**Background**

Households with hard floors, rugs and pets want their floors cleaned daily without doing it themselves. They need a robot vacuum with mop that sweeps, vacuums and wipes in one pass, finds its own way and returns to its charger. We plan to build 60,000 a year.

**Goals**
- Map rooms and navigate in the dark as well as by day.
- Suction of 4,000 Pa.
- Two hours of cleaning on hard floor at the lowest suction, then a recharge within 5 hours.
- Hold at least 250 ml of water and 200 ml of dust; carry 0.35 kg of both together.
- Drive at 0.3 m/s and cross door sills 15 mm high.
- Sweep at least 45 mm beyond the body's rim, for corners.
- Feel a touch anywhere on the front half, and stop before stairs.
- Let the user empty, fill and clean it without tools.

**Constraints**
- Pass under furniture with 115 mm of clearance.
- Rigid body no more than 365 mm across in any direction, and able to turn on the spot.
- No more than 3.2 kg without water and dust.
- Used indoors among dust, hair, grit and wet floors, near children and pets. Any beam it emits must be eye-safe (class 1).
- Must use the existing dock. Its two sprung contacts stand 90 mm apart across the robot, 115 mm ahead of the robot's centre, and meet it about 12 mm above the floor. They supply 19 V at up to 1 A. The dock sends a 38 kHz infrared beacon toward the robot's nose.

# The design

**What has to share the disc**

The loaded robot is 2.8 + 0.35 = 3.15 kg, or 31 N on the floor. At 0.31 m/s it carries 0.5 × 3.15 × 0.31² = 0.15 J into a table leg. Those two figures size most of the structure.

A round body can turn out of any place it has driven into, provided the axle is near the centre. I put the axle 6 mm behind it, so the nose sweeps a radius of 171 mm. An axle 50 mm back would free the middle for a larger brush, but the sweep would grow to 215 mm. The body is 327 mm in diameter.

Dark rooms rule out a camera. A bought class 1 lidar needs a clear view all round, so it stands in a turret 19 mm above the top disc. The cap reaches 101 mm, with 2.1 mm between its roof and the spinning head. Two posts, 4.6 mm wide at a radius of 34 mm, each hide about 8° from the laser and another 8° from its camera. A roof without posts has nothing to stand on.

Water and dust could be separate containers, the dust lifted out from above. But the water must reach a cloth at the floor, so the tank would then need a hose joint to a separate mop. I stack them instead: tank below, dust box above, mop plate clipped underneath. All of it slides out at the rear as one drawer. The price is weight behind the axle. The 0.35 kg sits about 110 mm back, so battery, main board and lidar go forward, and the cloth carries some of the rear.

**Wheels that follow the floor**

The belly is 10 mm up. When it rides on a 15 mm sill, fixed wheels would hang 5 mm in the air. Each wheel therefore sits on an arm that drops it 25 mm. The arm pivots 50 mm ahead of the axle, around the motor's own sleeve, which saves a pivot shaft.

A tension spring pulls at about 12 N, 33.8 mm above the pivot, which gives 12 × 33.8 / 50 = 8 N at the tyre. I estimate that each wheel of the empty robot carries 10 N. The arms then rest on their upper stops, and brush and cloth keep their height, unless the wheels pull hard. A cam holds the lift switch in for the first 20 mm of drop, so a sill doesn't read as a lifted robot.

The tyre is 70 mm. On a square 15 mm edge it needs a friction of tan 55° = 1.4; a 50 mm wheel would need 2.3. Lugs help, but this remains my least certain figure.

Three spur stages give 50/12 × 48/12 × 42/12 = 58.3 to 1. At the rated 0.16 N m, two wheels push with 2 × 0.16 / 0.035 = 9 N, about 30% of the loaded weight. The peak is 0.8 N m. With half the weight on one tyre and a friction of 1, it slips at 15.5 × 0.035 = 0.54 N m. That puts 0.54 / 0.0168 = 32 N on the last mesh, or about 33 MPa at the root of a tooth 4 mm wide, half of acetal's yield of about 65 MPa. A wheel locked by a rug's fringe brings the full 0.8 N m and about 49 MPa, which it stands only for short stalls. The nylon gear in this mesh is weaker when damp; its teeth are still to be worked out. The bushes are 6.8 mm apart and the wheel's middle is 6 mm outside the first, so the first carries 15.5 × 12.8 / 6.8 = 29 N. An equal side force at the floor adds 15.5 × 35 / 6.8 = 80 N. Over 4 × 4 mm that is 7 MPa, and 0.12 MPa m/s at 85 rpm; sintered bronze takes about 14 MPa and 1.8 MPa m/s. The cases are glass-filled nylon, to keep the gear centres true.

**Dirt up, water down**

The main roller lies behind the axle, between the wheel housings, which leave about 180 mm. A motor in line with it would take 38 mm from the brush, so the motor lies ahead and drives it 6.4 to 1. At 1,250 rpm with six rows, a row passes every 0.31 / (20.8 × 6) = 2.5 mm of travel. Its rated 0.045 N m compares with a peak of 0.27 N m. The rows run as chevrons that sweep toward the middle, where the throat opens.

Air goes from the throat into the dust box, through a mesh and a pleated filter with 240 cm² of paper, down a shaft to the blower and out at the left grille. With the filter ahead of the blower, the impeller sees clean air. The blower is a bought 35 W, 4,000 Pa unit with its own driver. Foam gaskets close the drawer's joints.

A corner leaves 0.41 × 164.7 = 68 mm between rim and apex. The side brush, 85 mm in radius, reaches 54 mm past the rim. A square drives it, and a split stud on the square's end snaps through its hub, as a screw there would call for a screwdriver at each cleaning. I estimate that the stud lets go at a pull of about 8 N. The brush uses the wheels' gears, with a peak of 0.17 N m against a rated 0.035, so three of the four gearboxes share most of their gears.

Tank and dust box are ABS, welded on a hot plate; a screwed joint would need a long gasket under water. The pump sits in a dry bay in the tank's underside, with both hoses there too.

**Knocks, edges and the dock**

The bumper floats on the chassis with 4 mm of travel. Stopping the robot in that distance takes 0.15 / 0.004 = 38 N on average, far more than leaf springs that must yield to a light touch. Ribs therefore take the blow, in less distance and so at a higher force, for which they have yet to be calculated. One switch stands 58° to each side of the nose: a frontal knock reaches both, a flank knock its own. The bumper is PC-ABS for toughness, with a rubber strip. Three infrared sensors look down, at the nose and outside each wheel, ahead of its axle. A window in the nose passes the dock's beacon.

Four cells of 2.9 Ah hold 14.4 × 2.9 = 42 Wh, which lasts 2.2 hours at 19 W. Three would hold 31 Wh and last 1.6 hours. Four of 2.6 Ah would hold 37 Wh and, at 1.97 hours, fall just short. The pack supplies 4.5 A with every drive at its rating, behind an 8 A fuse.

**Making and assembling 60,000**

At this volume nearly all plastic parts are injection moulded, with drafted walls of mostly 1.6 to 2.5 mm. Thread-forming screws go into moulded bosses. The wheel axles and the caster's stem are cold-headed, charging pads and leaf springs stamped, gaskets die-cut.

The chassis takes sensors and switches first, then roller housing, wheel arms, blower, brush drive, caster and main board. The upper shell closes over them. The lidar and key leads are plugged in through two hatches in the deck, which the top disc hides. The wheel leads have slack at the pivots. The battery, bottom cover, motor cover, bumper and roller follow from outside.

The user presses a catch to draw the drawer, unlatches a guard to lift out the roller, and pulls off the side brush. To reach the battery, the motor cover and the bottom cover must then be unscrewed.

**Against the brief**

- Height: met, 101 mm. Width: met, 329 mm over the rubber strip.
- Mass: met on the estimate of 2.8 kg; to be weighed.
- Water and dust: estimated at 313 and 255 ml; to be measured. Payload of 0.35 kg: the wheels carry it; balance with a full tank is to be tested, also with the mop plate off, when no cloth carries the rear.
- Suction: the blower is rated at 4,000 Pa; the value at the mouth, after leaks and filter, is to be tested. Any loss misses the target, so the blower must be rated higher by as much.
- Run time: to be tested. The loads add up to 17.5 W, or 2.4 hours. At the 19 W I allow, it is 14.4 × 2.9 / 19 = 2.2 hours. At full drive ratings, 65 W, it is 39 minutes.
- Recharge: 2.9 / 0.7 = 4.1 hours, plus the final taper; to be tested against 5.
- Speed: not shown. It is 0.31 m/s at 85 rpm, but about 0.30 m/s at the motors' full rated torque, which leaves nothing for their usual scatter of about 10%. They need a faster winding. Sills: to be tested, and on paper missed on a square edge. The ribs on the caster's fork, 8.7 mm up, lift the nose by about 6 mm, but the caster, 13 mm in radius, then still meets the edge only about 4 mm below its axle. On these figures a square edge stops it: these ribs must reach lower and the tyres need deeper lugs, both still to be worked out.
- Reach: met, 54 mm. Turning on the spot: met, by two separately driven wheels on one axle line, within a radius of 171 mm.
- Navigation in the dark and stair sensing: provided; to be tested.
- Touch: to be tested on the bumper; missed on the turret, which feels nothing, so furniture 82 to 101 mm off the floor can stop the robot unnoticed. The cap must float and trip a switch of its own; its room round the spinning head has to be worked out.
- Laser: met by the class 1 unit. Dock: met, pads 90 mm apart and 115 mm ahead, 12.2 mm up.
- Care without tools: met for drawer, mop, roller and side brush. The pull and the life of the brush's snap are to be tested.
- Dust, hair, grit and wet floors: not shown while the gearboxes are unsealed. Children and pets: the pack lies behind screws; the roller's and brush's grip on fingers and tails is to be tested.

Some weak spots stay open. The cloth doesn't lift, so the mop plate must come off for carpets. With rugs, that makes two runs of the one pass asked for: will the buyer accept this, or pay for a lifting plate? The main roller doesn't float; if it picks up too little from rugs in tests, it needs a floating mount. The gearboxes of wheels, roller and side brush are greased but unsealed, with only labyrinths against hair; each output shaft needs a seal. There is no side-looking wall sensor. The roller guard's front hooks are formed through upright 1 mm windows, which will wear the mould, so their cores must be exchangeable inserts.

The model below still lacks the blower with a higher rating, the caster's lower ribs, the tyres' deeper lugs, the faster wheel motors, the gearboxes' shaft seals, the floating cap and the lifting plate. All but the lifting plate hold up its release, and so does the buyer's answer on that plate.

design.py (build123d, millimetres) builds the pieces and their assembly, and ends with product, the parts list, where each made piece names the folder of its shop programs. Its other words: bodies: what moves as one, the first standing still; joins: how the copies of a body hold; joints: a tree, each at 0 in the pose drawn; stops: copies that meet at the end of a range; couples: gears, screws, belts and cables; followers: pushed along until they touch; rolls: how it runs on the floor; springs: their two ends; cables: drawn only; order: each copy with the way it comes from, and how far; show: about six seconds of the product at work; along: threaded on before the wire is fixed; bends: pressed aside as the other moves; limbs: a latch, tab or flap that bends as part of its piece; yearly: how many are made in a year; spec: the ratings, loads, sizes and flows of such a product; drives: what moves each axis; tools: tool points with their payload. Part 1 of 4:

FILE: design.py
"""Robot vacuum with mop, lidar turret and a rear bin and tank. The nose points to -x, its left side to -y."""

import math
from collections import defaultdict, namedtuple
from functools import cache

from build123d import *


# Moulding and screws
STOUT, WALL, THIN = 2.5, 2, 1.6
COVE, THIN_COVE, BOSS_COVE = WALL / 2, THIN / 2, 0.6  # in the inside corners between walls, and round the roots of bosses
DRAFT, FINE = 1, 0.6  # degrees: usual, and on tall walls
SHUT = 3  # degrees, on the edges of windows through which the mould's halves shut on each other
PILOT, CLEAR, BOSS, SINK = 1.7, 2.4, 4.8, 4.8  # for 2.2 thread-forming screws: pilot, passage, boss, counterbore
BIG_PILOT, BIG_CLEAR, BIG_BOSS = 2.3, 3.2, 6.2  # for 2.9 thread-forming screws
SEAM, GATE_ROOM = 0.3, 0.55  # between neighbouring covers, and over a gate's vestige

# Body
BODY_R, SKIRT_Z, LEAN = 163.5, 20, 0.04  # the side wall leans in by LEAN a millimetre
BELLY_Z, FLAT_R, COVER_R = 10, 122, 138
RIM_APEX, RIM_ROUND, LIP_R, LIP_Z = (160.9, 84.8), 2.6, 150.6, 73.6
DECK_Z, DECK_TOP, LEDGE_R, LEDGE_Z = 75, 77, 152.7, 71.4
DISC_R, DISC_EDGE_Z, CROWN_Z, DISC_T, DISC_FOOT_Z = 150, 80.5, 82, 2.8, 78.5
PLATE_Z, PLATE_TOP, PLATE_R = 21, 23.5, 146  # floor of the chassis
RIB_TOP, FLOOR_RIBS = 49.5, [(-85, -117, -85, 41), (-106, -99, -106, -23), (-66, -129, -66, -37), (-18, -93, -18, 9), (-45, 37, -45, 73),
                             (-130.5, -62, -1, -62), (-114, -88, -59, -88),
                           (-139.5, -30, -79, -30), (-139.5, 30, -79, 30), (-37, -26, -1, -26), (-37, -6, -1, -6), (-60, 58, -26, 58),
                             (-103, -105, -60, -105), (-42, -72, -42, -37),
                           (-66, -74.5, -1, -74.5), (-29.5, -6, -29.5, 73), (-95, -14, -79, -14), (-95, 14, -79, 14)]
KEEL_RIBS = [(-85, -84, -85, 60), (-32, -70, -32, 68), (-100, -66, -4, -66), (-62, 56, -32, 56), (-85, -42, -12, -42), (-85, 42, -32, 42)]  # under the floor
DECK_RIB_Z, DECK_RIBS = 70, [(-74, -120, -74, 120), (-132, -50, -132, 50), (-100, 22, -100, 99), (-100, -99, -100, -22), (-125, 64, -64, 64),
                             (-125, -64, -2, -64), (-107, 91, 68, 91), (-107, -91, 8, -91),
                             (-137, 30, -64, 30), (-137, -30, -64, -30), (8, 8, 68, 8), (8, 48, 68, 48), (38, -20, 38, 91), (-28, -91, -28, -41),
                             (-28, 70, -28, 91)]
BUMPER_END, SHELL_START, SLANT = 8, 17, 0.4  # x of the gap's two sides at the rim, and how they run forward inside it
SHELL_SCREWS, TOWER_Z = [(22, 147.5), (22, -147.5), (-124, 57), (-124, -57)], 62
HOOKS, HOOK_Z = [(95, 100), (-93, 98), (-10, 138)], 69  # snaps of the top disc on each side, sloped to be prised off
GROOVE_W, GROOVE_Y, GROOVE_DEPTH, RECESS_D = 3.4, 128, 1, 81.7
GRILLE_COLUMNS = [(24.5, 40), (45, 58), (62, 73), (76.5, 84.5), (88.5, 94.5)]
GRILLE_ROWS, GRILLE_TOP, GRILLE_PITCH, SLOT_H = 10, 74, 5, 2.2

# Turret and keys
TURRET_X, CAP_D, CAP_Z, SCAN_Z, POST_W = -28, 68.5, 101, (81.7, 91.3), 4.6
POST_R = 31.6  # inner face of the posts, which run on as ribs from the foot to the roof
LIDAR_Z, LIDAR_BASE, LIDAR_H, LIDAR_D, LIDAR_TAIL = 57.5, 15.5, 38.8, 60, 52  # 2.1 under the cap's roof
LIDAR_SCREWS, LIDAR_EAR_Z = [(-23, -24), (23, -24), (-21, 50), (21, 50)], 66.5  # from the turret's axis
CAP_SCREWS = [(x, y) for x in (-26, 26) for y in (-33, 33)]
HATCH, LIDAR_LEAD_Y = (-97.5, -76.5, 32.5, 58), -37.6  # openings in the deck over the sockets of the lidar and the keys
KEY_X, KEY_PITCH, KEY_D, KEY_TRAVEL = -103, 22, 17.6, 0.25
KEY_PLAY = 0.35  # under the bezel, so that no key holds its switch down
KEY_FLANGE = (DECK_TOP - KEY_PLAY - 1.1, DECK_TOP - KEY_PLAY)
KEYS = [KEY_X - KEY_PITCH / 2, KEY_X + KEY_PITCH / 2]
KEY_BOARD_Z, KEY_SCREWS, BOARD_T = 68, [(KEY_X, -13), (KEY_X, 13)], 1.6

# Bumper
BUMP, SWAY, STRIP_H, STRIP_T, STRIP_END = 4, 2.5, 9.5, 1.2, -9  # the bumper floats back by BUMP, and to either side by SWAY
BUMPER_SCREW_R, BUMPER_BEARINGS = 156, [180 + s * a for a in (13.8, 36.3, 68, 89) for s in (-1, 1)]
RETAINER_R, RETAINER_PAD_Z, RETAINER_PAD_D, BUMPER_BOSS_Z = 142.5, 24, 7, 33
RETAINER_NOSE = WALL + GATE_ROOM - BODY_R
WINDOW_Y, WINDOW_Z = 25, (43, 63)
LEAF_X, LEAF_Y, LEAF_Z, LEAF_W, LEAF_T = -143.6, 26, 48, 8, 0.3
LEAF_ROOT, LEAF_ARM, LEAF_TIP, LEAF_ANGLES, LEAF_BEND_R = 5, 29.8, 4, (8, 45), 1.5
BUMP_STOP_Y, BUMP_STOP_Z = 18.5, 40
BUMP_SWITCH_R, BUMP_SWITCH_BEARING = 153, 58  # on the shoulders, where a knock on the nose or on that flank reaches them
SIDE_STOP_BEARING, SIDE_STOP_GAP = 61.5, 2.3  # a rib beside each switch takes the knock

# Underside
DROP_SENSORS, DROP_SIZE, DROP_Z = [(-147.8, 0, 90), (-26.5, 141, 10), (-26.5, -141, -10)], (28, 6.4, 19), 17
DROP_CLIP_Z = 13.5  # over the sensor's face
DROP_WINDOW, DROP_LEAD, DROP_ENDS = (4.8, 13.8, 5.2), 11.2, (1, -1, -1)  # along a sensor: the way for its 7.8 x 4.5 plug, its lead, and at which end
CASTER_X, CASTER_WELL_D, CASTER_TRAIL, CASTER_D, CASTER_W, CASTER_ROOF, CASTER_TOP = -116.5, 48, 7.5, 26, 20, 37, 47
CASTER_RIBS, CASTER_SEAT_D = (-8, 0, 8), 1.95
PAD_X, PAD_Y, PAD_SIZE, PAD_Z, PAD_T, PAD_TAB = -115, 45, (13.5, 17), 12.6, 0.38, 4
PAD_PIN_Y, PAD_PIN_D, PAD_PIN_Z = 50.6, 3, (17, 27)  # spring pins in the chassis bear on the pads' tabs, so the cover has no lead
COVER_SCREWS, COVER_EAR_Z = [(-133, 43), (-133, -43)], 19.5
WHEEL_COVER_X, WHEEL_COVER_Y = (-64, -19), 72
WHEEL_COVER_SCREWS, COVER_SEAT_Z = [(-60.2, 85), (-24.5, 87.5), (-47, 137.5)], 19.4
MOTOR_COVER_X, MOTOR_COVER_Y, MOTOR_COVER_SCREWS = (-27, 1.7), -2.5, [(-4.5, 4), (-17, 56.5)]
COVER_TAB_Z, MOTOR_COVER_SEAM = (13.8, 16.3), (-2, 81)
LABEL, LABEL_DOT, ROUND_PAD, ROUND_PAD_D = (-85, -35.5, -47, 41), (-41, 0), (-133, -26), 13

# Wheels
AXLE_X, WHEEL_D, WHEEL_W, TRACK, LUGS, RIM_D = 6, 70, 18, 212, 18, 57
PIVOT_X, PIVOT_Z, ARM_Y, ARM_DROP = -44, 33, 116, 30
WELL_X, WELL_Y, WELL_STEP = (-35.5, 45.5), (94.5, 133.5), (27.5, 118.5)
WELL_ROOF, ARM_ROOF, MOTOR_ROOF = 71, 61, 50
SLEEVE_D, SLEEVE_L, TRUNNION_D, SADDLES = 28, 26.5, 6, [(89.8, 93.3), (130.9, 133.5)]
LEVER_L, LEVER_LEAN, SPRING_Y, SPRING_POST_X, SPRING_D, SPRING_WIRE, PEG_D = 35, 15, 124.5, 25, 7, 0.8, 3
LEVER_W, LEVER_T, LEVER_RIB_H, LEVER_FOOT = 5.2, 2.8, 5, 19  # a rib along its rear edge is the arm's lower stop
PEG_BARB, PEG_BARB_Z = 1.5, (10, 12)  # keeps the spring's hook on the arm's peg
LIFT_SWITCH, WHEEL_LEAD = (-39.5, 108, 55.8), (-37, 79)
CAM_R, CAM_ARC = 16.5, (84, 104)  # holds the lift switch's lever in until the wheel has dropped by 20 of its 25

# Gearboxes, measured from the motor's face
CASE_DEPTH, CASE_LID, PIN_D, PIN_L, AXLE_D, BUSH_D, BUSH_L, BEARING_OUT = 12.8, 14.4, 2, 14, 4, 8, 4, 6
PIN_SEAT, PIN_Z, PIP_D = PIN_D - 0.02, 0.8, 4.6  # plain ground pins, pressed in and shut between blind seats
LEVELS = [(1.9, 4.6), (4.9, 8.2), (8.5, 12.5)]
STAGES = [(0.5, 12, 50), (0.6, 12, 48), (0.8, 12, 42)]  # module, pinion, wheel: 58.3 to 1 for the wheels and the side brush
ROLLER_LEVELS, ROLLER_STAGES = [(2.3, 5.6), (5.9, 11)], [(0.5, 12, 60), (0.8, 22, 28)]  # 6.4 to 1
SHIFT, BACKLASH, MOTOR_LOBE, EAR_D, EAR_SINK, WEB_SINK = 0.3, 0.08, 13, 7.6, 2, 1.1
LAND_D, LAND_H, HUB_GATE_R, WEB_GATE_R = 3.6, 0.6, 2.55, 6  # a gear runs against a small land, and its gate's vestige passes outside that

# Roller and air path
ROLLER_X, ROLLER_D, CORE_D, CORE_Y, MOUTH_X, MOUTH_Y = 25.5, 38, 18, (-71, 64.5), (6.5, 45), (-75.5, 68)
ROLLER_Z = ROLLER_D / 2
CHEVRON_Y, CHEVRON_L, CHEVRON_TWIST, CROSSBAR = -1.5, 65, 60, 28.5
TUFT_PITCH, STUD_D, STUDS = 3.8, 2.6, range(-15, 16, 5)  # every fifth pitch, a stud of each blade and strip goes through the core's wall
STUD_SLIT, STUD_FLATS = 1.2, 2  # the strips' nylon studs are split, so that their heads spring through the holes
SQUARE, SQUARE_PLAY = 5.5, 0.1  # drives the roller
HOUSING_X, HOUSING_Y, ROOF_Z, FRAME_Y = (3, 73), (-89, 70), 41.5, 91
HOUSING_SCREWS, HOUSING_EAR_Z = [(-5.5, -50), (59, -95), (59, 95)], 13.8
GUARD_X, GUARD_Y, GUARD_Z, LATCH_Y, LATCH_W, LATCH_Z = (2, 70.5), 88, 2.5, 42.5, 24, 14
LATCH_BARBS, BARB_W = (LATCH_Y - 11.8, LATCH_Y + 9.3), 2.5
TONGUES, TONGUE_W, TONGUE_Z = (-72, 63.8), 3.6, 18  # the guard's front hooks
GUARD_STOPS = (-62, -12, 12, 61)  # ribs that lead the floor's drag into the housing's rear wall, and so keep the hooks in
LIP_SCREWS, LIP_Z_RANGE = [(57, y) for y in (-67.5, -1.5, 62)], (4.3, 5.5)
ROLLER_MOTOR, ROLLER_MOUNTS = (-8.5, 34.5), [(18, 52.5), (44, 45)]  # x, z
THROAT_Y, THROAT_Z, HOOD_Y, HOOD_Z = 21, (47, 59), (-78, -38), 54.5
BLOWER, BLOWER_D, BLOWER_Z, BLOWER_H, BLOWER_INLET = (37, -58), 62, 55.5, 17.5, 26
BLOWER_SCREWS, OUTLET_X, OUTLET_Y, DUCT_Y, DUCT_Z = [(12, -82), (62, -32), (18, -28)], (51, 68), -96, -139, 37

# Side brush
BRUSH, BRUSH_R, BRUSH_HUB_D, BRUSH_ARMS, BRUSH_POSE, SLEEVE_R = (-88, 99), 85, 25, 3, 70, 30.5
BRUSH_SLOPE, BRUSH_ROOT_Z, DISH_R, DISH_Z, DISH_RIB = 15, 13, 23, 17.5, 242
BRUSH_MOUNTS = [(-70, 116), (-116, 86), (-103, 51)]

# Bin, tank and mop
BIN_X, BIN_Y, BIN_Z, BIN_STEP, BIN_SEAM, BIN_TOP = 75, 119, 12.5, (88, 21.5), 42.5, 65
LID_Y, LID_TOP, BAND_TOP = 87, 74.6, 77
LID_HOOK_X, LID_HOOK_Z, COLLAR_Z, BOX_FLOOR = 110, 66.4, 70.8, BIN_SEAM + 1.7
SEAL_T, GASKET_T = 3, 3.7  # foam, squeezed by a third
CATCH_X, CATCH_Y, CATCH_Z, CATCH_TRAVEL, CATCH_POST = (146.4, 148.8), 19, 52, 2.5, (140.5, 58)
CATCH_RAMP = 22  # degrees, under the deck
FILL, FILL_Z, TUB_Z = (97, -102), 52, (38, 39.7)  # the left wing fills up to the neck's foot, the rest up to the dust's floor
FILTER_BOX, FILTER_EDGE = (89.4, 129.4, -80.4, 29.6, 58.2, 68.2), 2  # lies in its tray under the lid
TRAY_WALL, TRAY_Z, TRAY_SEAL_T, SHAFT, SHAFT_TOP = 1.3, (56.7, 57.9), 1.5, (78.4, 86, -80.6, -31), 55.7  # the clean air goes down the shaft
TRAY_POSTS = [(89.4, 30), (129.4, 30), (129.4, -79)]
PUMP_BAY, PUMP_ROOF, PUMP_X, PUMP_Y, PUMP_SCREWS = (77.8, 99, -18, 77), 27.5, 88.4, (24, 58), [(94.5, -13.5), (94.5, 72.5)]
CONTACT_Y, CONTACT_Z, CONTACT_PITCH, PUMP_LEAD = 63, 24, 4, (60, 62)
NOZZLE, INTAKE = (92.5, 0), (84, -6.3)  # the intake hose turns from this x to this y, onto a barb at the tank's floor
HOSE_D, HOSE_BORE, BARB_D, PORT_Z, PUMP_Z = 4, 2.5, 3, 16.3, BIN_Z + THIN + 0.05
MOP_Z, MOP_RIM_Z, MOP_BLOCK_Z, MOP_BLOCK_Y, CLOTH_X, CLOTH_Y = 2.6, 6.5, 18.5, 90, 75.5, 128
RELEASE_X, RELEASE_ROOT, LUG_X, LUG_Y, LUG_Z = (87, 112), (122, 97.5), (91, 99), 112, 15
MOP_FLARE, SKID, SKID_D, SKID_W = 1.5, (78.5, 128, 6.3), 8, 4  # the blocks widen upward; a small roller at the nose of each
MOP_HOLES, CLOTH_T = [(94, -44), (94, 44)], 1.9
TAPE_T, TAPE_R, TAPE_ARC = 0.3, (130, 150), (12, 44)  # an arc of hook-and-loop tape on each side
HEM_TAPE, MOP_PEG, MOP_PEG_Z = (78.2, 88.2, 124), (116, 70.7), 16  # a strip holds the cloth's leading edge

# Electrics
BATTERY_X, BATTERY_SIZE, BATTERY_Z, BAY_ROOF, BATTERY_LEAD = -58, (38, 70, 38), BELLY_Z + STOUT, 50.7, (-60, 45)
BATTERY_NOTCH = (BATTERY_LEAD[0] - 3, BATTERY_LEAD[0] + 7, -BATTERY_SIZE[1] / 2 - 14, 2 - BATTERY_SIZE[1] / 2)  # takes the lead and its plug
BATTERY_PAD, BATTERY_PLAY = (50, 18, 1), 0.8  # foam on both sides grips the pack in its bay
BOARD_Z, BOARD_SCREWS = 55, [(-122, 36), (-122, -36), (-71, 47), (-78, -88)]
BOARD_OUTLINE = [(-136, -30), (-127, -46), (-112, -46), (-112, -76), (-96, -98), (-66.5, -98), (-66.5, 58), (-112, 58), (-112, 46),
                 (-127, 46), (-136, 30)]
PLUGS = {"battery": (-80.5, -54, 90), "roller": (-80.5, -66, 90), "blower": (-70.8, -87.5, 90), "brush": (-99.5, 40.5, 90), "pump": (-71.5, 36, 90),
         "lidar": (-87, -38, 0), "speaker": (-71.5, 24, 90), "keys": (-87, 42, 0), "service": (-71.5, 4, 90),
         "receiver": (-122.1, -16, 0), "front drop": (-122, 16, 0), "left wheel": (-90, -92, 0), "right wheel": (-84, 53, 0),
         "left lift": (-107, -61, 90), "right lift": (-71.5, 54.5, 0),
         "left drop": (-100, -81, 0), "right drop": (-96, 53, 0), "left bump": (-107, -70, 90), "right bump": (-106, 53, 0),
         "left pad": (-107, -52, 90), "right pad": (-108.5, 41.5, 0)}  # x, y and turn of the sockets
KEY_LEAD, LOOM_Z = (0, 6.5), 66.5  # where the key board's lead is soldered; the height at which the leads run
SPEAKER, SPEAKER_D, SPEAKER_Z, RECEIVER_X, RECEIVER_PEG = (57, 133), 20, 24, -149, 3


# Features that the pieces share

def polar(radius, bearing, centre=(0, 0)):
    return centre[0] + radius * math.cos(math.radians(bearing)), centre[1] + radius * math.sin(math.radians(bearing))


def bearing_of(a, b):
    return math.degrees(math.atan2(b[1] - a[1], b[0] - a[0]))


def wall_r(z):
    return BODY_R - LEAN * (z - SKIRT_Z)


def belly_z(r):
    return BELLY_Z + max(r - FLAT_R, 0) * (SKIRT_Z - BELLY_Z) / (BODY_R - FLAT_R)


def outline(*corners):
    """A flat face through corners (x, y) or (x, y, radius)."""
    face = Face(Wire.make_polygon([c[:2] for c in corners]))
    for c in corners:
        if len(c) > 2 and c[2]:
            face = face.fillet_2d(c[2], [face.vertices().sort_by_distance((*c[:2], 0))[0]])
    return face if face.normal_at().Z > 0 else -face


def prism(face, z0, z1, draft=DRAFT):
    """The face at z0, extruded to z1; it narrows on the way by the draft."""
    solid = Solid.extrude(face.moved(Pos(0, 0, z0)), (0, 0, z1 - z0))
    sides = [f for f in solid.faces() if abs(f.normal_at().Z) < 0.5]
    return solid.draft(sides, Plane((0, 0, z0), z_dir=(0, 0, z1 - z0)), draft) if draft else solid


def pad(x0, x1, y0, y1, z0, z1, r=0, draft=DRAFT):
    return prism(outline((x0, y0, r), (x1, y0, r), (x1, y1, r), (x0, y1, r)), z0, z1, draft)


def block(x0, x1, y0, y1, z0, z1, r=0):
    return pad(x0, x1, y0, y1, z0, z1, r, 0)


def post(at, d, z0, z1, draft=DRAFT):
    plane, high = Plane((*at, z0), z_dir=(0, 0, z1 - z0)), abs(z1 - z0)
    return Solid.make_cone(d / 2, d / 2 - high * math.tan(math.radians(draft)), high, plane) if draft else Solid.make_cylinder(d / 2, high, plane)


def rod(at, d, z0, z1):
    return post(at, d, z0, z1, 0)


def turned(*profile, at=(0, 0), start=0, arc=360):
    """A profile of (r, z) or (r, z, radius) revolved about an upright axis."""
    return Solid.revolve(Plane.XZ * outline(*profile), arc, Axis.Z).moved(Pos(*at) * Rot(0, 0, start))


def rib(x0, y0, x1, y1, z0, z1, root=1.7):
    return pad(x0 - root / 2, x1 + root / 2, y0 - root / 2, y1 + root / 2, z0, z1, 0, 0.5)


def seat(at, z0, z1, d, draft=0):
    """A bore from z0, with its lead-in."""
    return turned((0, z0), (d / 2 + 0.3, z0), (d / 2, z0 + math.copysign(0.5, z1 - z0)), (d / 2 - abs(z1 - z0) * math.tan(math.radians(draft)), z1),
                  (0, z1), at=at)


def pilot(at, z0, z1, d=PILOT):
    """The hole in which a screw forms its thread."""
    return seat(at, z0, z1, d + 0.06, FINE)


def sunk(at, mouth, floor, through):
    """A counterbore from mouth to floor, and the screw's passage."""
    return [post(at, SINK, floor, mouth, -DRAFT), rod(at, CLEAR, floor, through)]


def blunt(solid, radius, where):
    """The solid, rounded at those edges whose middle passes the test."""
    return solid.solid().fillet(radius, [edge for edge in solid.edges() if where(edge @ 0.5)])


def capped(solid, radius, end=-1):
    """The solid, rounded about its top (end -1) or its bottom (end 0)."""
    return solid.fillet(radius, solid.faces().sort_by(Axis.Z)[end].edges())


def inside_corners(solid, where):
    """The sharp inside edges whose middle passes the test."""
    solid, normals = solid.solid(), defaultdict(list)
    for face in solid.faces():
        for edge in face.edges().filter_by(lambda e: where(e @ 0.5)):
            normals[edge].append(face.normal_at(edge @ 0.5))
    sharp = {edge: pair[0] - pair[-1] for edge, pair in normals.items() if pair[0].get_angle(pair[-1]) > 50}
    return [edge for edge, across in sharp.items() if solid.is_inside(edge @ 0.5 + across / 20)]


def at_height(*heights):
    return lambda at: any(abs(at.Z - z) < 0.01 for z in heights)


def coved(solid, radius, where=lambda at: True):
    return solid.solid().fillet(radius, inside_corners(solid, where))


def rooted(solid, z, radius, way=1):
    """What stands over (way 1) or hangs under (way -1) a wall's face at z, with a fillet round its root."""
    root = Plane((0, 0, z), z_dir=(0, 0, way))
    return coved(solid + block(-200, 200, -200, 200, z, z - 9 * way), radius, at_height(z)).split(root)


def along_x(solid):
    """Lays a feature that is drawn in (y, z, x) along x."""
    return Plane.YZ * solid


def along_y(solid):
    """Lays a feature that is drawn in (x, z, -y) along y."""
    return Plane.XZ * solid


def both(*solids):
    """Features of the right side, with their twins on the left."""
    return [*solids, *(s.mirror(Plane.XZ) for s in solids)]


def join(*solids):
    add(list(solids))


def cut(*solids):
    add(list(solids), mode=Mode.SUBTRACT)


def keep(solid):
    add(solid, mode=Mode.INTERSECT)


def over_belly(rise=0, top=90, r=170):
    """All that lies above the dished belly, raised by rise."""
    return turned((0, BELLY_Z + rise), (FLAT_R, BELLY_Z + rise), (r, belly_z(r) + rise), (r, top), (0, top), start=180)


def within_wall(inset=0):
    """All that lies inside the leaning side wall, less inset."""
    return turned((0, 0), (wall_r(0) - inset, 0), (wall_r(90) - inset, 90), (0, 90), start=180)


def gap_x(x, y):
    """The slanted gap between bumper and shell: its x at y, for x at the rim."""
    return x - (BODY_R - abs(y)) * SLANT


def beside_gap(x, way, z0=15, z1=90, draft=FINE):
    """All that lies behind (way 1) or ahead (way -1) of that side of the gap."""
    return prism(outline((gap_x(x, 130), -130), (gap_x(x, 200), -200), (way * 200, -200), (way * 200, 200), (gap_x(x, 200), 200),
                         (gap_x(x, 130), 130)), z0, z1, draft)


def at_drop_sensors(solid):
    return [Pos(x, y) * Rot(0, 0, turn) * solid for x, y, turn in DROP_SENSORS]


BUMPER_SCREWS = [polar(BUMPER_SCREW_R, a) for a in BUMPER_BEARINGS]
DROP_LEADS = [polar(end * DROP_LEAD, turn, (x, y)) for (x, y, turn), end in zip(DROP_SENSORS, DROP_ENDS)]


# The skin

def crown(drop, foot=DECK_Z, edge=0, r=DISC_R):
    """All that lies between foot and the crowned face of the top disc, lowered by drop."""
    sphere = DISC_R ** 2 / (2 * (CROWN_Z - DISC_EDGE_Z))
    with BuildSketch(Plane.XZ) as section:
        with BuildLine():
            arc = CenterArc((0, CROWN_Z - drop - sphere), sphere, 90, -math.degrees(math.asin(r / sphere)))
            Polyline(arc @ 1, (r + 0.1, foot), (0, foot), arc @ 0)
        make_face()
        if edge:
            fillet(section.vertices().sort_by_distance(arc @ 1)[0], edge)
    return Solid.revolve(section.sketch.face(), 360, Axis.Z)


def make_top_disc():
    with BuildSketch() as groove:
        Circle(RECESS_D / 2)
        SlotOverall(2 * GROOVE_Y, GROOVE_W, rotation=90)
        fillet(groove.vertices().filter_by(lambda v: abs(v.X) > 1 and 30 < abs(v.Y) < 50), 14)
    with BuildPart() as disc:
        add(crown(0, DECK_TOP, 0.9))
        cut(crown(DISC_T, r=DISC_R + 1), turned((148, DECK_TOP - 1), (151, DECK_TOP - 1), (151, DISC_FOOT_Z), (149, DISC_FOOT_Z)),
            pad(KEY_X - 24, KEY_X + 24, -13, 13, DECK_TOP, DECK_TOP + 1.9, 12.5))
        cut(Pos(TURRET_X, 0) * prism(groove.face(), 80, 83, -25) - crown(GROOVE_DEPTH))
        join(turned((142.4, DECK_TOP), (143.6, DECK_TOP), (143.7, 79.5), (142.3, 79.5)))  # stands on the deck
        for x, y in HOOKS:
            hook = along_x(prism(outline((y - 0.6, 79.5), (y + 1.8, 79.5), (y + 1.75, DECK_TOP), (y + 0.6, DECK_TOP), (y + 0.6, HOOK_Z),
                                         (y + 1.3, HOOK_Z - 0.3), (y + 1.3, HOOK_Z - 0.7), (y + 0.3, HOOK_Z - 2.6), (y - 0.5, HOOK_Z - 2.6)),
                                 x - 5, x + 5, 0))
            join(*both(hook & pad(x - 4, x + 4, y - 3, y + 3, 79.5, HOOK_Z - 3)))
        cut(post((TURRET_X, 0), CAP_D + 2.5, DECK_TOP, 84, -DRAFT), pad(KEY_X - 20, KEY_X + 20, -9, 9, 78, 84, 8.95, -DRAFT))
    return disc.part


def scan_slot(way):
    """The laser's way out of the cap, ahead of or behind the two posts."""
    (sill, lintel), far = SCAN_Z, CAP_D / 2 + 3
    return along_y(prism(outline((way * POST_W / 2, sill + 0.2, 1.6), (way * far, sill - 0.2), (way * far, lintel + 0.2),
                                 (way * POST_W / 2, lintel - 0.2, 1.6)), -far, far, 0))


def make_turret_cap():
    r, lintel = CAP_D / 2, SCAN_Z[1]
    with BuildPart() as cap:
        add(turned((r + 0.3, DECK_Z), (r, lintel), (r - 0.9, CAP_Z, 2.4), (r - 3.6, CAP_Z), (r - 4.2, CAP_Z - 0.8), (0, CAP_Z - 0.8),
                   (0, CAP_Z - 2.6), (r - 2.5, CAP_Z - 2.6, 0.8), (r - 2.1, lintel), (r - 1.7, DECK_Z)))
        for x, y in CAP_SCREWS:
            join(Rot(0, 0, bearing_of((0, 0), (x, y))) * prism(outline((r - 1, -3.5), (math.hypot(x, y) + 3.5, -3.5, 3.4), (math.hypot(x, y) + 3.5, 3.5, 3.4), (r - 1, 3.5)), DECK_Z, DECK_TOP, 0))
        join(*both(pad(-POST_W, POST_W, POST_R - 0.25, r - 1.4, CAP_Z - 2, DECK_Z, 0, FINE)))
        cut(*[rod(at, CLEAR, DECK_Z, DECK_TOP) for at in CAP_SCREWS])
        for way in (-1, 1):
            cut(scan_slot(way))
    return cap.part


def make_key():
    r, switch_top, (low, high) = KEY_D / 2 - 0.15, KEY_BOARD_Z + BOARD_T + 5, KEY_FLANGE
    with BuildPart() as key:
        add(turned((0, 80.3), (r - 4, 80.4), (r - 0.1, 81.1, 0.4), (r, high), (r + 1, high), (r + 1, low), (r - 1.2, low), (r - 1.3, 79.5), (1.4, 79),
                   (1.3, switch_top), (0, switch_top)))
    return key.part


def make_key_bezel():
    with BuildPart() as bezel:
        with BuildSketch(Plane.XY.offset(DECK_TOP)):
            SlotCenterToCenter(KEY_PITCH, KEY_D + 7)
            with GridLocations(KEY_PITCH, 0, 2, 1):
                Circle(KEY_D / 2, mode=Mode.SUBTRACT)
        extrude(amount=1.85)
        join(*both(rod((0, 8.5), 2.4, DECK_TOP, DECK_Z)))  # pegs in the deck
        join(pad(-6, 6, -8.6, 8.6, DECK_TOP + 1, 80.2) - [rod((x - KEY_X, 0), KEY_D + 0.1, DECK_TOP, 81) for x in KEYS])
    return bezel.part


def rim_profile(inset, inner_r):
    """The side wall and its lip, outside (inset 0) or inside (inset WALL), down to where the lip reaches inner_r."""
    (apex_r, apex_z), slope = RIM_APEX, 0.95
    corner = (apex_r - 0.9 * inset, apex_z - 2.2 * inset, RIM_ROUND - inset)
    return [(BODY_R - inset, SKIRT_Z), corner, (inner_r, corner[1] - slope * (corner[0] - inner_r))]


def shell_body(inset):
    """The rear of the upper shell as a solid, from outside or from inside."""
    deck = DECK_TOP - inset
    foot, edge, _ = rim_profile(inset, 0)
    return turned(foot, edge, (edge[0] - (edge[1] - deck) / 0.95, deck, 0 if inset else COVE), (0, deck), (0, SKIRT_Z), start=180)


def bin_opening():
    return [pad(100, 170, -BIN_Y - 0.9, BIN_Y + 0.9, 10, BIN_TOP + 0.5, 0, FINE),
            along_x(pad(-LID_Y - 0.5, LID_Y + 0.5, 60, BAND_TOP + 0.2, 125, 170, 3, 0)) - rod((0, 0), 2 * 156.5, 50, 80)]


def grille():
    """One side's louvre grooves and slots; only the middle slots go through."""
    grooves, blind, through = [], [], []
    for row in range(GRILLE_ROWS):
        top = GRILLE_TOP - row * GRILLE_PITCH
        grooves.append(turned((wall_r(top) + 0.5, top + 1.3), (wall_r(top) - 0.55, top - 0.25), (wall_r(top) + 0.6, top - 3.4), at=(0.6, -0.1),
                              start=52.5, arc=35.5))
        for column, (x0, x1) in enumerate(GRILLE_COLUMNS):
            slot = outline((x0, top), (x0 + 1, top - SLOT_H, 1.2), (x1 - 1, top - SLOT_H, 1.2), (x1, top))
            wall_y = math.sqrt(wall_r(top) ** 2 - x0 ** 2)
            (through if 0 < row < 8 and 0 < column < 4 else blind).append(along_y(prism(slot, -wall_y - 1, -wall_y + 11)))
    return grooves + through + list((Compound(blind) - within_wall(1)).solids())


def lidar_well(grow, z0, z1):
    return pad(TURRET_X - 35 - grow, TURRET_X + 35 + grow, -40 - grow, LIDAR_TAIL + 17 + grow, z0, z1, 6 + grow)


def shell_windows():
    """The hatches over the plugs, and the way for the lidar's lead.."""
    return [*both(pad(*HATCH, DECK_TOP - STOUT, DECK_TOP, 2, -DRAFT)),
            pad(HATCH[1] - 3, TURRET_X - 30, LIDAR_LEAD_Y - 3, LIDAR_LEAD_Y + 2.2, LOOM_Z - 3, DECK_TOP, 0, -SHUT)]


def make_upper_shell():
    with BuildPart() as shell:
        add(shell_body(0) & beside_gap(SHELL_START, 1, SKIRT_Z, 90, -FINE))
        room = shell_body(WALL) & beside_gap(SHELL_START + 1.5, 1, SKIRT_Z, 90)
        cut(blunt(room, 0.5, lambda at: at.X < 20 and abs(at.Y) > 155 and 30 < at.Z < 70), post((0, 0), 2 * PLATE_R + 2, SKIRT_Z, DECK_Z, FINE))
        # the deck runs on to the front, under the top disc and the bumper's lip
        front = turned((0, DECK_TOP), (PLATE_R, DECK_TOP, 0.5), (PLATE_R + 0.1, LEDGE_Z + WALL, THIN_COVE), (LEDGE_R, LEDGE_Z + WALL),
                       (LEDGE_R, LEDGE_Z), (PLATE_R - 1.9, LEDGE_Z), (PLATE_R - 2, DECK_Z, COVE), (0, DECK_Z))
        middle = post((0, 0), 2 * PLATE_R - 6, DECK_Z + 0.2, DECK_TOP - STOUT, 60) & pad(-170, HOUSING_X[1] - 3, -170, 170, DECK_Z + 0.2, DECK_TOP - STOUT, 0, 60)
        join(front - beside_gap(SHELL_START + 1, 1, draft=0), middle)  # the deck's middle is stouter, and blends out
        cut(*bin_opening())
        cut(*both(*grille()))  # the right grille, for the speaker
        # the lidar's well, ribs and bosses under the deck
        join(rooted(capped(lidar_well(WALL, DECK_Z + 1, LIDAR_Z - WALL), COVE + WALL, 0), DECK_TOP - STOUT, COVE, -1),
             *[rib(*line, DECK_Z + 1, DECK_RIB_Z, 1.4) for line in DECK_RIBS])
        cut(capped(lidar_well(0, DECK_TOP + 1, LIDAR_Z), COVE, 0))
        lidar, cap = ([(TURRET_X + x, y) for x, y in some] for some in (LIDAR_SCREWS, CAP_SCREWS))
        join(*[rooted(post(at, BOSS, top, LIDAR_Z - 1, -FINE), LIDAR_Z, BOSS_COVE) for some, top in ((lidar, LIDAR_EAR_Z), (cap, DECK_Z)) for at in some],
             *[rooted(post(at, BIG_BOSS, TOWER_Z, DECK_Z + 1, -FINE), DECK_Z if at[0] > 0 else DECK_TOP - STOUT, BOSS_COVE, -1) for at in SHELL_SCREWS],
             *[rooted(post(at, BOSS, KEY_BOARD_Z + BOARD_T, DECK_Z + 1, -DRAFT), DECK_TOP - STOUT, BOSS_COVE, -1) for at in KEY_SCREWS],
             *both(*[pad(x - 6, x + 6, y - 3.2, y + 2.4, DECK_Z + 1, HOOK_Z) for x, y in HOOKS]))
        # screw holes, and openings for the hooks, the keys, the blower, the bin's catch, the plugs and the lidar's lead
        cut(*[pilot(at, LIDAR_EAR_Z, LIDAR_Z) for at in lidar], *[pilot(at, DECK_Z, LIDAR_Z) for at in cap],
            *[pilot(at, TOWER_Z, DECK_Z, BIG_PILOT) for at in SHELL_SCREWS], *[pilot(at, KEY_BOARD_Z + BOARD_T, DECK_Z + 0.8) for at in KEY_SCREWS],
            *both(*[pad(x - 4.3, x + 4.3, y - 1.6, y + 0.65, HOOK_Z, DECK_TOP, 0, -FINE) for x, y in HOOKS],
                  rod((KEY_X, 8.5), 2.5, DECK_TOP - STOUT, DECK_TOP)),
            *[rod((x, 0), KEY_D + 2.8, DECK_TOP - STOUT, DECK_TOP) for x in KEYS], rod(BLOWER, 40, DECK_TOP - STOUT, DECK_TOP),
            block(CATCH_X[0] - 0.8, CATCH_X[1] - 0.12, -8.5, 8.5, DECK_Z, DECK_TOP), *shell_windows())
        ramp = (CATCH_X[1] + 1.4, DECK_Z)  # pushes the catch down as the bin goes in
        cut(along_y(prism(outline(ramp, (ramp[0], DECK_Z - 1), (157, DECK_Z - 1), polar(7.3, CATCH_RAMP, ramp)), -8.5, 8.5, 0)))
    return shell.part


def window_opening(grow=0, draft=-DRAFT):
    return along_x(pad(-WINDOW_Y - grow, WINDOW_Y + grow, WINDOW_Z[0] - grow, WINDOW_Z[1] + grow, -150, -170, 6 + grow, draft))


def bumper_boss():
    """A screw boss on +x, tied to the wall, and the gusset under the rim above it.."""
    gusset = pad(LIP_R + 0.6, 160.4, -3, 3, 82, LIP_Z) & turned(*rim_profile(1, LIP_R + 0.6), (LIP_R + 0.6, SKIRT_Z), start=180)
    return [post((BUMPER_SCREW_R, 0), BOSS, BUMPER_BOSS_Z, RETAINER_PAD_Z, FINE),
            pad(BUMPER_SCREW_R + 1.5, wall_r(BUMPER_BOSS_Z) - 1, -0.8, 0.8, BUMPER_BOSS_Z, RETAINER_PAD_Z), gusset]


def make_bumper():
    with BuildPart() as bumper:
        add(turned(*rim_profile(0, LIP_R), (LIP_R, LIP_Z), *rim_profile(WALL, 151.95)[:1:-1], *rim_profile(WALL, 0)[1::-1], start=80, arc=200))
        keep(beside_gap(BUMPER_END, -1, SKIRT_Z))
        join(*[Rot(0, 0, a) * feature for feature in bumper_boss() for a in BUMPER_BEARINGS])
        cut(*[pilot(at, RETAINER_PAD_Z, BUMPER_BOSS_Z - 1.4) for at in BUMPER_SCREWS], window_opening())
        relief = outline((150, BUMPER_BOSS_Z), (wall_r(BUMPER_BOSS_Z) - WALL - 0.05, BUMPER_BOSS_Z),
                         (wall_r(LIP_Z) - WALL - 0.05, LIP_Z), (150, LIP_Z))
        cut(*both(Solid.extrude(Plane.YZ.offset(-9) * relief, (20, 0.3, 0))))  # frees the ends from the mould
    return bumper.part


def make_bumper_window():
    with BuildPart() as window:
        add(window_opening(0.05, 0) & within_wall(0.3))
        join(window_opening(2.5, 0) & within_wall(WALL + 0.05))  # glued flange
        cut(within_wall(WALL + 1.15))
    return window.part


def make_bumper_strip():
    top = SKIRT_Z + STRIP_H
    with BuildPart() as strip:
        add(turned((BODY_R, SKIRT_Z), (BODY_R + STRIP_T, SKIRT_Z, 0.4), (wall_r(top) + STRIP_T, top, 0.6), (wall_r(top), top), start=80, arc=200))
        keep(pad(-180, STRIP_END, -180, 180, SKIRT_Z - 1, top + 1))
    return strip.part


def make_bumper_retainer():
    edge, top = BODY_R - WALL - 0.2, PLATE_Z - 0.2
    with BuildPart() as retainer:
        add(turned((RETAINER_R, belly_z(RETAINER_R)), (edge, belly_z(edge)), (edge - 0.05, top), (159.8, top),
                   (RETAINER_R, belly_z(RETAINER_R) + 1.7), start=80, arc=200))
        keep(beside_gap(BUMPER_END, -1, draft=0, z0=10))
        cut(block(-170, RETAINER_NOSE, -20, 20, 10, top + 1))  # a flat for the gate
        join(*[post(at, RETAINER_PAD_D, RETAINER_PAD_Z, 14, -FINE) & over_belly(0.5) for at in BUMPER_SCREWS])
        join(*[Rot(0, 0, 180 + a) * pad(144, 150, -0.7, 0.7, top, 14, 0, -DRAFT) & over_belly(0.5) for a in (-29, -21, 21, 29)])  # bear under the chassis
        notches = [prism(outline((-140, -27), (-157, -18, 5), (-157, 18, 5), (-140, 27)), 10, 25, 0),
                   prism(outline(polar(139, 121), polar(156.5, 126, (0, 0)) + (12,), polar(156.5, 139) + (12,), polar(139, 143.5)), 10, 25, 0),
                   rod(ROUND_PAD, ROUND_PAD_D + 9, 10, 25)]
        side = prism(outline((-63, 120), (-64, 134, 4), (-56.5, 141.5, 3), (-47, 144.4, 1.5), (-46.5, 148, 1.6), (-11, 155.5, 4), (-7, 146), (5, 144),
                             (5, 120)), 10, 25, 0)
        cut(*notches, *both(side), *[f for at in BUMPER_SCREWS for f in sunk(at, 14, RETAINER_PAD_Z - 2.4, RETAINER_PAD_Z)])
    return retainer.part


def pad_pockets(grow):
    return both(pad(-150, PAD_X + 17 + grow, PAD_Y - 15.5 - grow, PAD_Y + 16 + grow, 9, 14.5 + grow, 5 + grow, 15))


def pad_plinths(inset):
    return both(pad(PAD_X - 10 + inset, PAD_X + 10 - inset, PAD_Y - 12 + inset, PAD_Y + 12 - inset, 15 + 2 * inset, PAD_Z + inset, 3 - inset, 3))


def brush_dish(grow):
    return turned((0, 9), (DISH_R + 1.2 + 1.5 * grow, 9), (15 + 0.5 * grow, DISH_Z + grow, 2), (0, DISH_Z + grow), at=BRUSH)


def make_bottom_cover():
    front, rear, side = WHEEL_COVER_X[0] - SEAM, WHEEL_COVER_X[1] + SEAM, WHEEL_COVER_Y - SEAM
    (ax, ay), (bx, by), (ear_x, ear_y) = *MOTOR_COVER_SCREWS, HOUSING_SCREWS[0]
    step_x, step_y = MOTOR_COVER_X[0] - SEAM, MOTOR_COVER_Y - SEAM
    plan = outline((-170, -150), (front, -150), (front, -side), (rear, -side), (rear, -FRAME_Y), (-2.3, -FRAME_Y), (-2.3, step_y), (step_x, step_y),
                   (step_x, side), (front, side), (front, 150), (-170, 150))
    with BuildPart() as cover:
        join(post((0, 0), 2 * COVER_R, PLATE_Z, 8), post(BRUSH, 34, PLATE_Z, 8), post((CASTER_X, 0), CASTER_WELL_D + 4, PLATE_Z, 8))
        keep(over_belly())
        keep(prism(plan, PLATE_Z + 1, 8, FINE))
        cut(*pad_pockets(0), brush_dish(0))
        room = blunt(over_belly(STOUT, 24) & post((0, 0), 2 * (COVER_R - STOUT), 24, 9), COVE, lambda at: 15 < at.Z < 16)
        wells = *pad_pockets(WALL), post((CASTER_X, 0), CASTER_WELL_D + 4.2, 9, 25)
        for island in [*[rooted(well, BELLY_Z + STOUT, COVE) for well in wells], brush_dish(WALL),
                       post(ROUND_PAD, ROUND_PAD_D + 1.6, 9, 25), *[post(at, 10.4, 9, 25) for at in COVER_SCREWS]]:
            room -= island
        cut(room)
        join(*pad_plinths(0), post(ROUND_PAD, ROUND_PAD_D, PLATE_Z - 0.5, 12.4),
             turned((BRUSH_HUB_D / 2 + 0.6, DISH_Z + 1), (BRUSH_HUB_D / 2 + 0.7, 15.9), (BRUSH_HUB_D / 2 + 1.7, 15.9), (BRUSH_HUB_D / 2 + 1.8, DISH_Z + 1), at=BRUSH),
             Pos(*BRUSH) * Rot(0, 0, DISH_RIB) * pad(17.2, DISH_R, -0.6, 0.6, DISH_Z, 12.4) & brush_dish(1))
        cut(post(ROUND_PAD, ROUND_PAD_D - 2 * WALL, PLATE_Z, 12.4 + WALL))
        low, high = COVER_TAB_Z  # a broad tab hangs the cover and the battery on the chassis
        join(prism(outline((step_x - STOUT, step_y - STOUT), (-2.6, step_y - STOUT), (-2.6, step_y + 0.6), (ax + 4, step_y + 0.6), (ax + 4, ay + 4),
                           (step_x - STOUT, ay + 4)), low, high, 0),
             block(step_x - STOUT, -2.6, step_y - STOUT, step_y, 11, low), block(step_x - STOUT, step_x, step_y, ay + 4, 11, low),
             block(step_x - 1.9, bx + 4, by - 4, by + 4, 13.8, 15.4), block(step_x - 1.9, step_x, by - 4, by + 4, 11, 14),
             post((bx, by), BOSS, 15, 20.5))
        cut(post((CASTER_X, 0), CASTER_WELL_D + 0.4, 9, 25), rod(BRUSH, 12, 15, 25), block(*LABEL, 9, BELLY_Z + 0.4, 3), *pad_plinths(THIN),
            rod(LABEL_DOT, 4.5, 9, BELLY_Z + 0.8),
            pad(ear_x - 4.7, 5, ear_y - 4.7, ear_y + 4.7, 9, 14, 4.5, 0),
            *[f for at in COVER_SCREWS for f in (post(at, 6.6, COVER_EAR_Z, 9, -DRAFT), rod(at, CLEAR, COVER_EAR_Z, PLATE_Z))],
            rod((ax, ay), CLEAR, 13, high), pilot((bx, by), 13.8, 20.5))
        join(*[turned((CLEAR / 2, COVER_EAR_Z), (3.5, COVER_EAR_Z), (3.5, PLATE_Z), (CLEAR / 2, PLATE_Z), at=at) for at in COVER_SCREWS])
        cut(*both(*[block(PAD_X - PAD_TAB / 2 - 0.2, PAD_X + PAD_TAB / 2 + 0.2, PAD_Y + way * (PAD_SIZE[1] / 2 - 0.5),
                          PAD_Y + way * (PAD_SIZE[1] / 2 + 1.4), 11, 15) for way in (-1, 1)]))
    return cover.part

def make_right_wheel_cover():
    (front, rear), ear = WHEEL_COVER_X, WHEEL_COVER_SCREWS[2]
    with BuildSketch() as plan:
        Circle(COVER_R)
        add(outline((front + 0.2, WHEEL_COVER_Y + 0.2), (rear - SEAM, WHEEL_COVER_Y + 0.2, 1), (rear - SEAM, WELL_Y[0]),
                    (WELL_X[0] - SEAM, WELL_Y[0], 2), (WELL_X[0] - SEAM, 150), (front + 0.2, 150)), mode=Mode.INTERSECT)
    with BuildPart() as cover:
        add(prism(plan.face(), 8, 24, 0) & over_belly())
        cut(over_belly(STOUT))
        join(*[post(at, 7.4, PLATE_Z, BELLY_Z + 1, -FINE) for at in WHEEL_COVER_SCREWS[:2]],
             pad(ear[0] - 3.9, ear[0] + 3.9, 128.5, ear[1] + 3.8, PLATE_Z, 13, 3.5, -FINE) & over_belly(0.5) - block(-60, -30, 120, 133.6, 17.2, 25))
        for (y0, y1), half, d in zip(SADDLES, (12.5, 4.6), (SLEEVE_D, TRUNNION_D)):  # the lower halves of the pivot's bearings
            finger = pad(PIVOT_X - half, PIVOT_X + half, y0 + 0.15, y1 - 0.5, BELLY_Z + 1, PIVOT_Z - d / 5, 0, FINE) & over_belly(0.5)
            join(finger - along_y(rod((PIVOT_X, PIVOT_Z), d + 0.3, -80, -140)))
        cut(*[f for at in WHEEL_COVER_SCREWS for f in sunk(at, 9, COVER_SEAT_Z, PLATE_Z)])
    return cover.part


def make_left_wheel_cover():
    with BuildPart() as cover:
        add(make_right_wheel_cover().mirror(Plane.XZ))
    return cover.part


def make_motor_cover():
    x0, x1 = MOTOR_COVER_X
    with BuildPart() as cover:
        with BuildSketch(Plane.XY.offset(BELLY_Z)):
            add(outline((x0, MOTOR_COVER_Y), (x1, MOTOR_COVER_Y), (x1, FRAME_Y), (WHEEL_COVER_X[1], FRAME_Y),
                        (WHEEL_COVER_X[1], WHEEL_COVER_Y - SEAM), (x0, WHEEL_COVER_Y - SEAM)))
        extrude(amount=STOUT)
        join(*[rod(at, 7.6, BELLY_Z + 1, 13.8) for at in MOTOR_COVER_SCREWS])
        cut(*[f for at in MOTOR_COVER_SCREWS for f in sunk(at, 9, BELLY_Z + EAR_SINK, 14)])
        x, y = MOTOR_COVER_SEAM  # the roller's frame runs on as a groove
        cut(block(x - 0.3, x + 0.3, MOTOR_COVER_SCREWS[0][1] + 4, FRAME_Y, 9, BELLY_Z + 0.4), block(x0, x, y - 0.3, y + 0.3, 9, BELLY_Z + 0.4))
    return cover.part


# Gearboxes: each is drawn with the motor's face on z = 0, its shaft at the origin and the gears above it.

Train = namedtuple("Train", "axes stages ears")  # axes from motor to output; ears: (axis, bearing) of the lid's screws


def centres(stage):
    return stage[0] * (stage[1] + stage[2]) / 2


def between(a, from_a, b, from_b):
    """The point at these distances from a and b, on the left of the way from a to b."""
    span = math.dist(a, b)
    return polar(from_a, bearing_of(a, b) + math.degrees(math.acos((from_a ** 2 + span ** 2 - from_b ** 2) / (2 * from_a * span))), a)


def wheel_train():
    first, axle = polar(centres(STAGES[0]), 40), (AXLE_X - PIVOT_X, WHEEL_D / 2 - PIVOT_Z)
    return Train([(0, 0), first, between(first, centres(STAGES[1]), axle, centres(STAGES[2])), axle], STAGES,
                 [(0, 90 + LEVER_LEAN), (2, 262), (3, 100)])


def roller_train():
    roller = (ROLLER_X - ROLLER_MOTOR[0], ROLLER_MOTOR[1] - ROLLER_Z)
    return Train([(0, 0), between(roller, centres(ROLLER_STAGES[1]), (0, 0), centres(ROLLER_STAGES[0])), roller], ROLLER_STAGES,
                 [(0, 255), (2, -25), (1, -40)])


def brush_train():
    first = polar(centres(STAGES[0]), 135)
    second = polar(centres(STAGES[1]), 240, first)
    return Train([(0, 0), first, second, polar(centres(STAGES[2]), 290, second)], STAGES, [(1, 90), (2, 160), (3, 0)])


WHEEL_TRAIN, ROLLER_TRAIN, BRUSH_TRAIN = wheel_train(), roller_train(), brush_train()
BRUSH_MOTOR = (BRUSH[0] - BRUSH_TRAIN.axes[-1][0], BRUSH[1] + BRUSH_TRAIN.axes[-1][1])
BRUSH_PIP = (BRUSH_MOTOR[0] + BRUSH_TRAIN.axes[2][0], BRUSH_MOTOR[1] - BRUSH_TRAIN.axes[2][1])  # clocks the gearbox in the floor
BRUSH_BOX_Z = PLATE_TOP + CASE_LID
ROLLER_EARS = [(x - ROLLER_MOTOR[0], ROLLER_MOTOR[1] - z) for x, z in ROLLER_MOUNTS]
BRUSH_EARS = [(x - BRUSH_MOTOR[0], BRUSH_MOTOR[1] - y) for x, y in BRUSH_MOUNTS]


def lobes(train):
    """The case's outer radius round each axis."""
    return [MOTOR_LOBE] + [m * (teeth / 2 + 0.9 - SHIFT) + 0.7 + THIN for m, _, teeth in train.stages]


def ear_places(train):
    return [polar(lobes(train)[k] + 1.9, bearing, train.axes[k]) for k, bearing in train.ears]


def motor_screw_places(train, pitch):
    return [polar(pitch / 2, bearing_of(*train.axes[:2]) + turn) for turn in (-90, 90)]


@cache
def teeth(module, count, shift):
    """Involute teeth of 20 degrees, the first on +x."""
    pitch_r, pressure = module * count / 2, math.radians(20)
    base, root, tip = pitch_r * math.cos(pressure), pitch_r - module * (1.2 - shift), pitch_r + module * (0.9 + shift)
    involute = lambda a: math.tan(a) - a
    half = lambda r: math.degrees((math.pi / 2 + 2 * shift * math.tan(pressure) - BACKLASH) / count + involute(pressure)
                                  - involute(math.acos(min(base / r, 1))))
    foot = max(base, root)
    radii, edges = (foot, (foot + tip) / 2, tip), []
    for k in range(count):
        a, b = 360 * k / count, 360 * (k + 1) / count
        rise, fall = [polar(r, a - half(r)) for r in radii], [polar(r, a + half(r)) for r in radii[::-1]]
        gap = [fall[-1], *([polar(root, a + half(foot)), polar(root, b - half(foot))] if root < base else []), polar(foot, b - half(foot))]
        edges += [Edge.make_three_point_arc(*rise), Edge.make_line(rise[-1], fall[0]), Edge.make_three_point_arc(*fall),
                  *map(Edge.make_line, gap, gap[1:])]
    return Face(Wire(edges))


def toothed(stage, which, z0, z1):
    """The pinion (1) or the wheel (2) of a stage."""
    return prism(teeth(stage[0], stage[which], SHIFT if which == 1 else -SHIFT), z0, z1, 0)


def gear_turns(train, output=0):
    """How each gear stands, from motor to output, so that all teeth mesh."""
    turns = [output]
    for k in reversed(range(len(train.stages))):
        (_, pinion, wheel), line = train.stages[k], bearing_of(train.axes[k + 1], train.axes[k])
        turns.insert(0, line + 180 - 180 / pinion + (line - turns[0]) * wheel / pinion)
    return turns


def motor_pinion(stage, level, shaft):
    with BuildPart() as pinion:
        add(toothed(stage, 1, level[0], level[1] + 0.1))
        cut(seat((0, 0), level[0], level[1] + 0.1, shaft - 0.06))
    return pinion.part


def cluster_gear(stages, levels):
    """The wheel of one stage, moulded in one with the pinion of the next."""
    with BuildPart() as gear:
        join(toothed(stages[0], 2, *levels[0]), toothed(stages[1], 1, levels[0][1], levels[1][1] + 0.1))
        rim = stages[0][0] * (stages[0][2] / 2 - 4.5)
        cut(turned((3.4, levels[0][0]), (3.6, levels[0][0] + WEB_SINK), (rim - 0.2, levels[0][0] + WEB_SINK), (rim, levels[0][0])),
            seat((0, 0), levels[0][0], levels[1][1] + 0.1, PIN_D + 0.12))
    return gear.part


def make_motor_pinion():
    return motor_pinion(STAGES[0], LEVELS[0], 2)


def make_roller_pinion():
    return motor_pinion(ROLLER_STAGES[0], ROLLER_LEVELS[0], 2.3)


def make_first_gear():
    return cluster_gear(STAGES[:2], LEVELS[:2])


def make_second_gear():
    return cluster_gear(STAGES[1:], LEVELS[1:])


def make_roller_idler():
    with BuildPart() as gear:
        add(cluster_gear(ROLLER_STAGES, ROLLER_LEVELS))
        cut(turned((2.8, 12), (3, 5.4), (6, 5.4), (6.2, 12)))
    return gear.part


def output_wheel():
    low, high = LEVELS[2]
    return toothed(STAGES[2], 2, low, high) - turned((4.4, low), (4.6, low + 2), (13.3, low + 2), (13.5, low))


def make_axle_gear():
    with BuildPart() as gear:
        join(output_wheel(), post((0, 0), 8.4, LEVELS[2][0] + 1, LEVELS[1][0] + 0.1))
        cut(seat((0, 0), LEVELS[1][0] + 0.1, CASE_DEPTH, AXLE_D - 0.1), rod((0, 0), 6.4, LEVELS[2][1] - 1.3, CASE_DEPTH))
    return gear.part


def make_brush_gear():
    end = BRUSH_BOX_Z - 12  # of the square; a split stud on it snaps through the brush
    with BuildPart() as gear:
        join(output_wheel(), post((0, 0), 4.2, LEVELS[2][0] + 1, 4.5, 0.5), post((0, 0), 8.6, LEVELS[2][0] + 2.5, LEVELS[2][0]),
             post((0, 0), 6.4, LEVELS[2][1] - 1, end - 4.5, 0.5), pad(-2.3, 2.3, -2.3, 2.3, end - 5.5, end, 0.6, 0.5),
             turned((0, end - 1), (1.85, end - 1), (1.85, end), (1.6, end + 0.4), (1.6, end + 4.05), (1.9, end + 4.35), (1.9, end + 4.7),
                    (1.4, end + 5.8), (0, end + 5.8)))
        cut(post((0, 0), 1.7, end + 5.8, LEVELS[2][0] + 1.5, FINE),
            block(-0.5, 0.5, -2.5, 2.5, end, end + 6))  # the mould's blade for this slit draws first, so that the stud's head can spring out
    return gear.part


def square(play, z0, z1):
    """The roller's drive square, from its root; spigot and socket have the same draft, so the flats bear all along."""
    half = (SQUARE + play) / 2
    return pad(-half, half, -half, half, z0, z1, 0.6)


def make_roller_gear():
    (low, high), end = ROLLER_LEVELS[1], CORE_Y[1] - 2 - HOUSING_Y[1]
    with BuildPart() as gear:
        join(toothed(ROLLER_STAGES[1], 2, low, high) - turned((4.2, low), (4.4, low + 3), (8, low + 3), (8.2, low)),
             post((0, 0), 8, low + 3.5, -2.3, 0.5), square(0, -2, end), post((0, 0), 6, high - 1, CASE_LID - 0.2, 0.5))
        cut(post((0, 0), 3.2, CASE_LID, -1), post((0, 0), 2.4, end, -2.6))
    return gear.part


def mount_ear(train, at):
    """A flat ear on the case's floor, from the nearest lobe."""
    axis = min(zip(train.axes, lobes(train)), key=lambda lobe: math.dist(lobe[0], at) - lobe[1])[0]
    return Pos(*at) * Rot(0, 0, bearing_of(at, axis)) * (pad(-3.6, math.dist(axis, at) - 9, -3.6, 3.6, 0, THIN, 3.5) - rod((0, 0), CLEAR, 0, THIN))


def levels_of(train):
    return LEVELS if train.stages is STAGES else ROLLER_LEVELS


def first_pin_z(train):
    """The first gear's pin lies between blind seats; the roller's is backed by the housing's wall."""
    return -3.5 if train.stages is STAGES else 0.2


def gear_case(train, boss_d, screw_pitch):
    """What all cases share: a lobe round each gear, ears for the lid, seats for the motor and the pins."""
    rounds, ears, foot = list(zip(train.axes, lobes(train))), ear_places(train), first_pin_z(train)
    with BuildPart() as case:
        join(*[post(at, 2 * r + 0.4, 0, CASE_DEPTH) for at, r in rounds], *[post(at, EAR_D - 2, 0, CASE_DEPTH - EAR_SINK) for at in ears])
        cut(*[capped(post(at, 2 * (r - THIN + 0.1), CASE_DEPTH, THIN), THIN_COVE, 0) for at, r in rounds],
            *[post(at, 5.4, THIN, THIN + 1, -DRAFT) for at in motor_screw_places(train, screw_pitch)],
            *[post(at, EAR_D + 0.2, CASE_DEPTH - EAR_SINK, CASE_DEPTH, -DRAFT) for at in ears])
        join(*[f for at in train.axes[2:-1] for f in (rooted(post(at, 5.2, 1, LEVELS[1][0] - 0.2 - LAND_H), THIN, THIN_COVE),
                                                      rod(at, LAND_D, LEVELS[1][0] - 0.2 - LAND_H, LEVELS[1][0] - 0.2))],
             rod(train.axes[1], LAND_D, 1, levels_of(train)[0][0] - 0.1))
        if foot < 0:
            join(post(train.axes[1], 4.6, 0.5, foot - 1.1))
        cut(rod((0, 0), boss_d + 0.1, 0, THIN), *[rod(at, 2.7, 0, THIN) for at in motor_screw_places(train, screw_pitch)],
            *[pilot(at, CASE_DEPTH - EAR_SINK, 1.5) for at in ears], seat(train.axes[1], levels_of(train)[0][0] - 0.1, min(foot, 0), PIN_SEAT),
            *[seat(at, LEVELS[1][0] - 0.2, PIN_Z, PIN_SEAT) for at in train.axes[2:-1]])
    return case.part


def gear_lid(train):
    ears, land = ear_places(train), levels_of(train)[1][1] + 0.3
    with BuildPart() as lid:
        join(*[rod(at, 2 * r, CASE_DEPTH, CASE_LID) for at, r in zip(train.axes, lobes(train))],
             *[post(at, EAR_D, CASE_LID, CASE_DEPTH - EAR_SINK, FINE) for at in ears],
             post(train.axes[1], 5.2, CASE_DEPTH + 1, land + LAND_H), rod(train.axes[1], LAND_D, land + LAND_H, land),
             *[post(at, PIP_D, CASE_LID - 0.05, PIN_Z + PIN_L + 0.9) for at in train.axes[2:-1]])
        cut(*[f for at in ears for f in sunk(at, CASE_LID, CASE_LID - EAR_SINK, 0)],
            seat(train.axes[1], 8, first_pin_z(train) + PIN_L + 0.1, PIN_D + 0.04),
            *[seat(at, CASE_DEPTH, PIN_Z + PIN_L + 0.1, PIN_D + 0.04) for at in train.axes[2:-1]])
    return lid.part
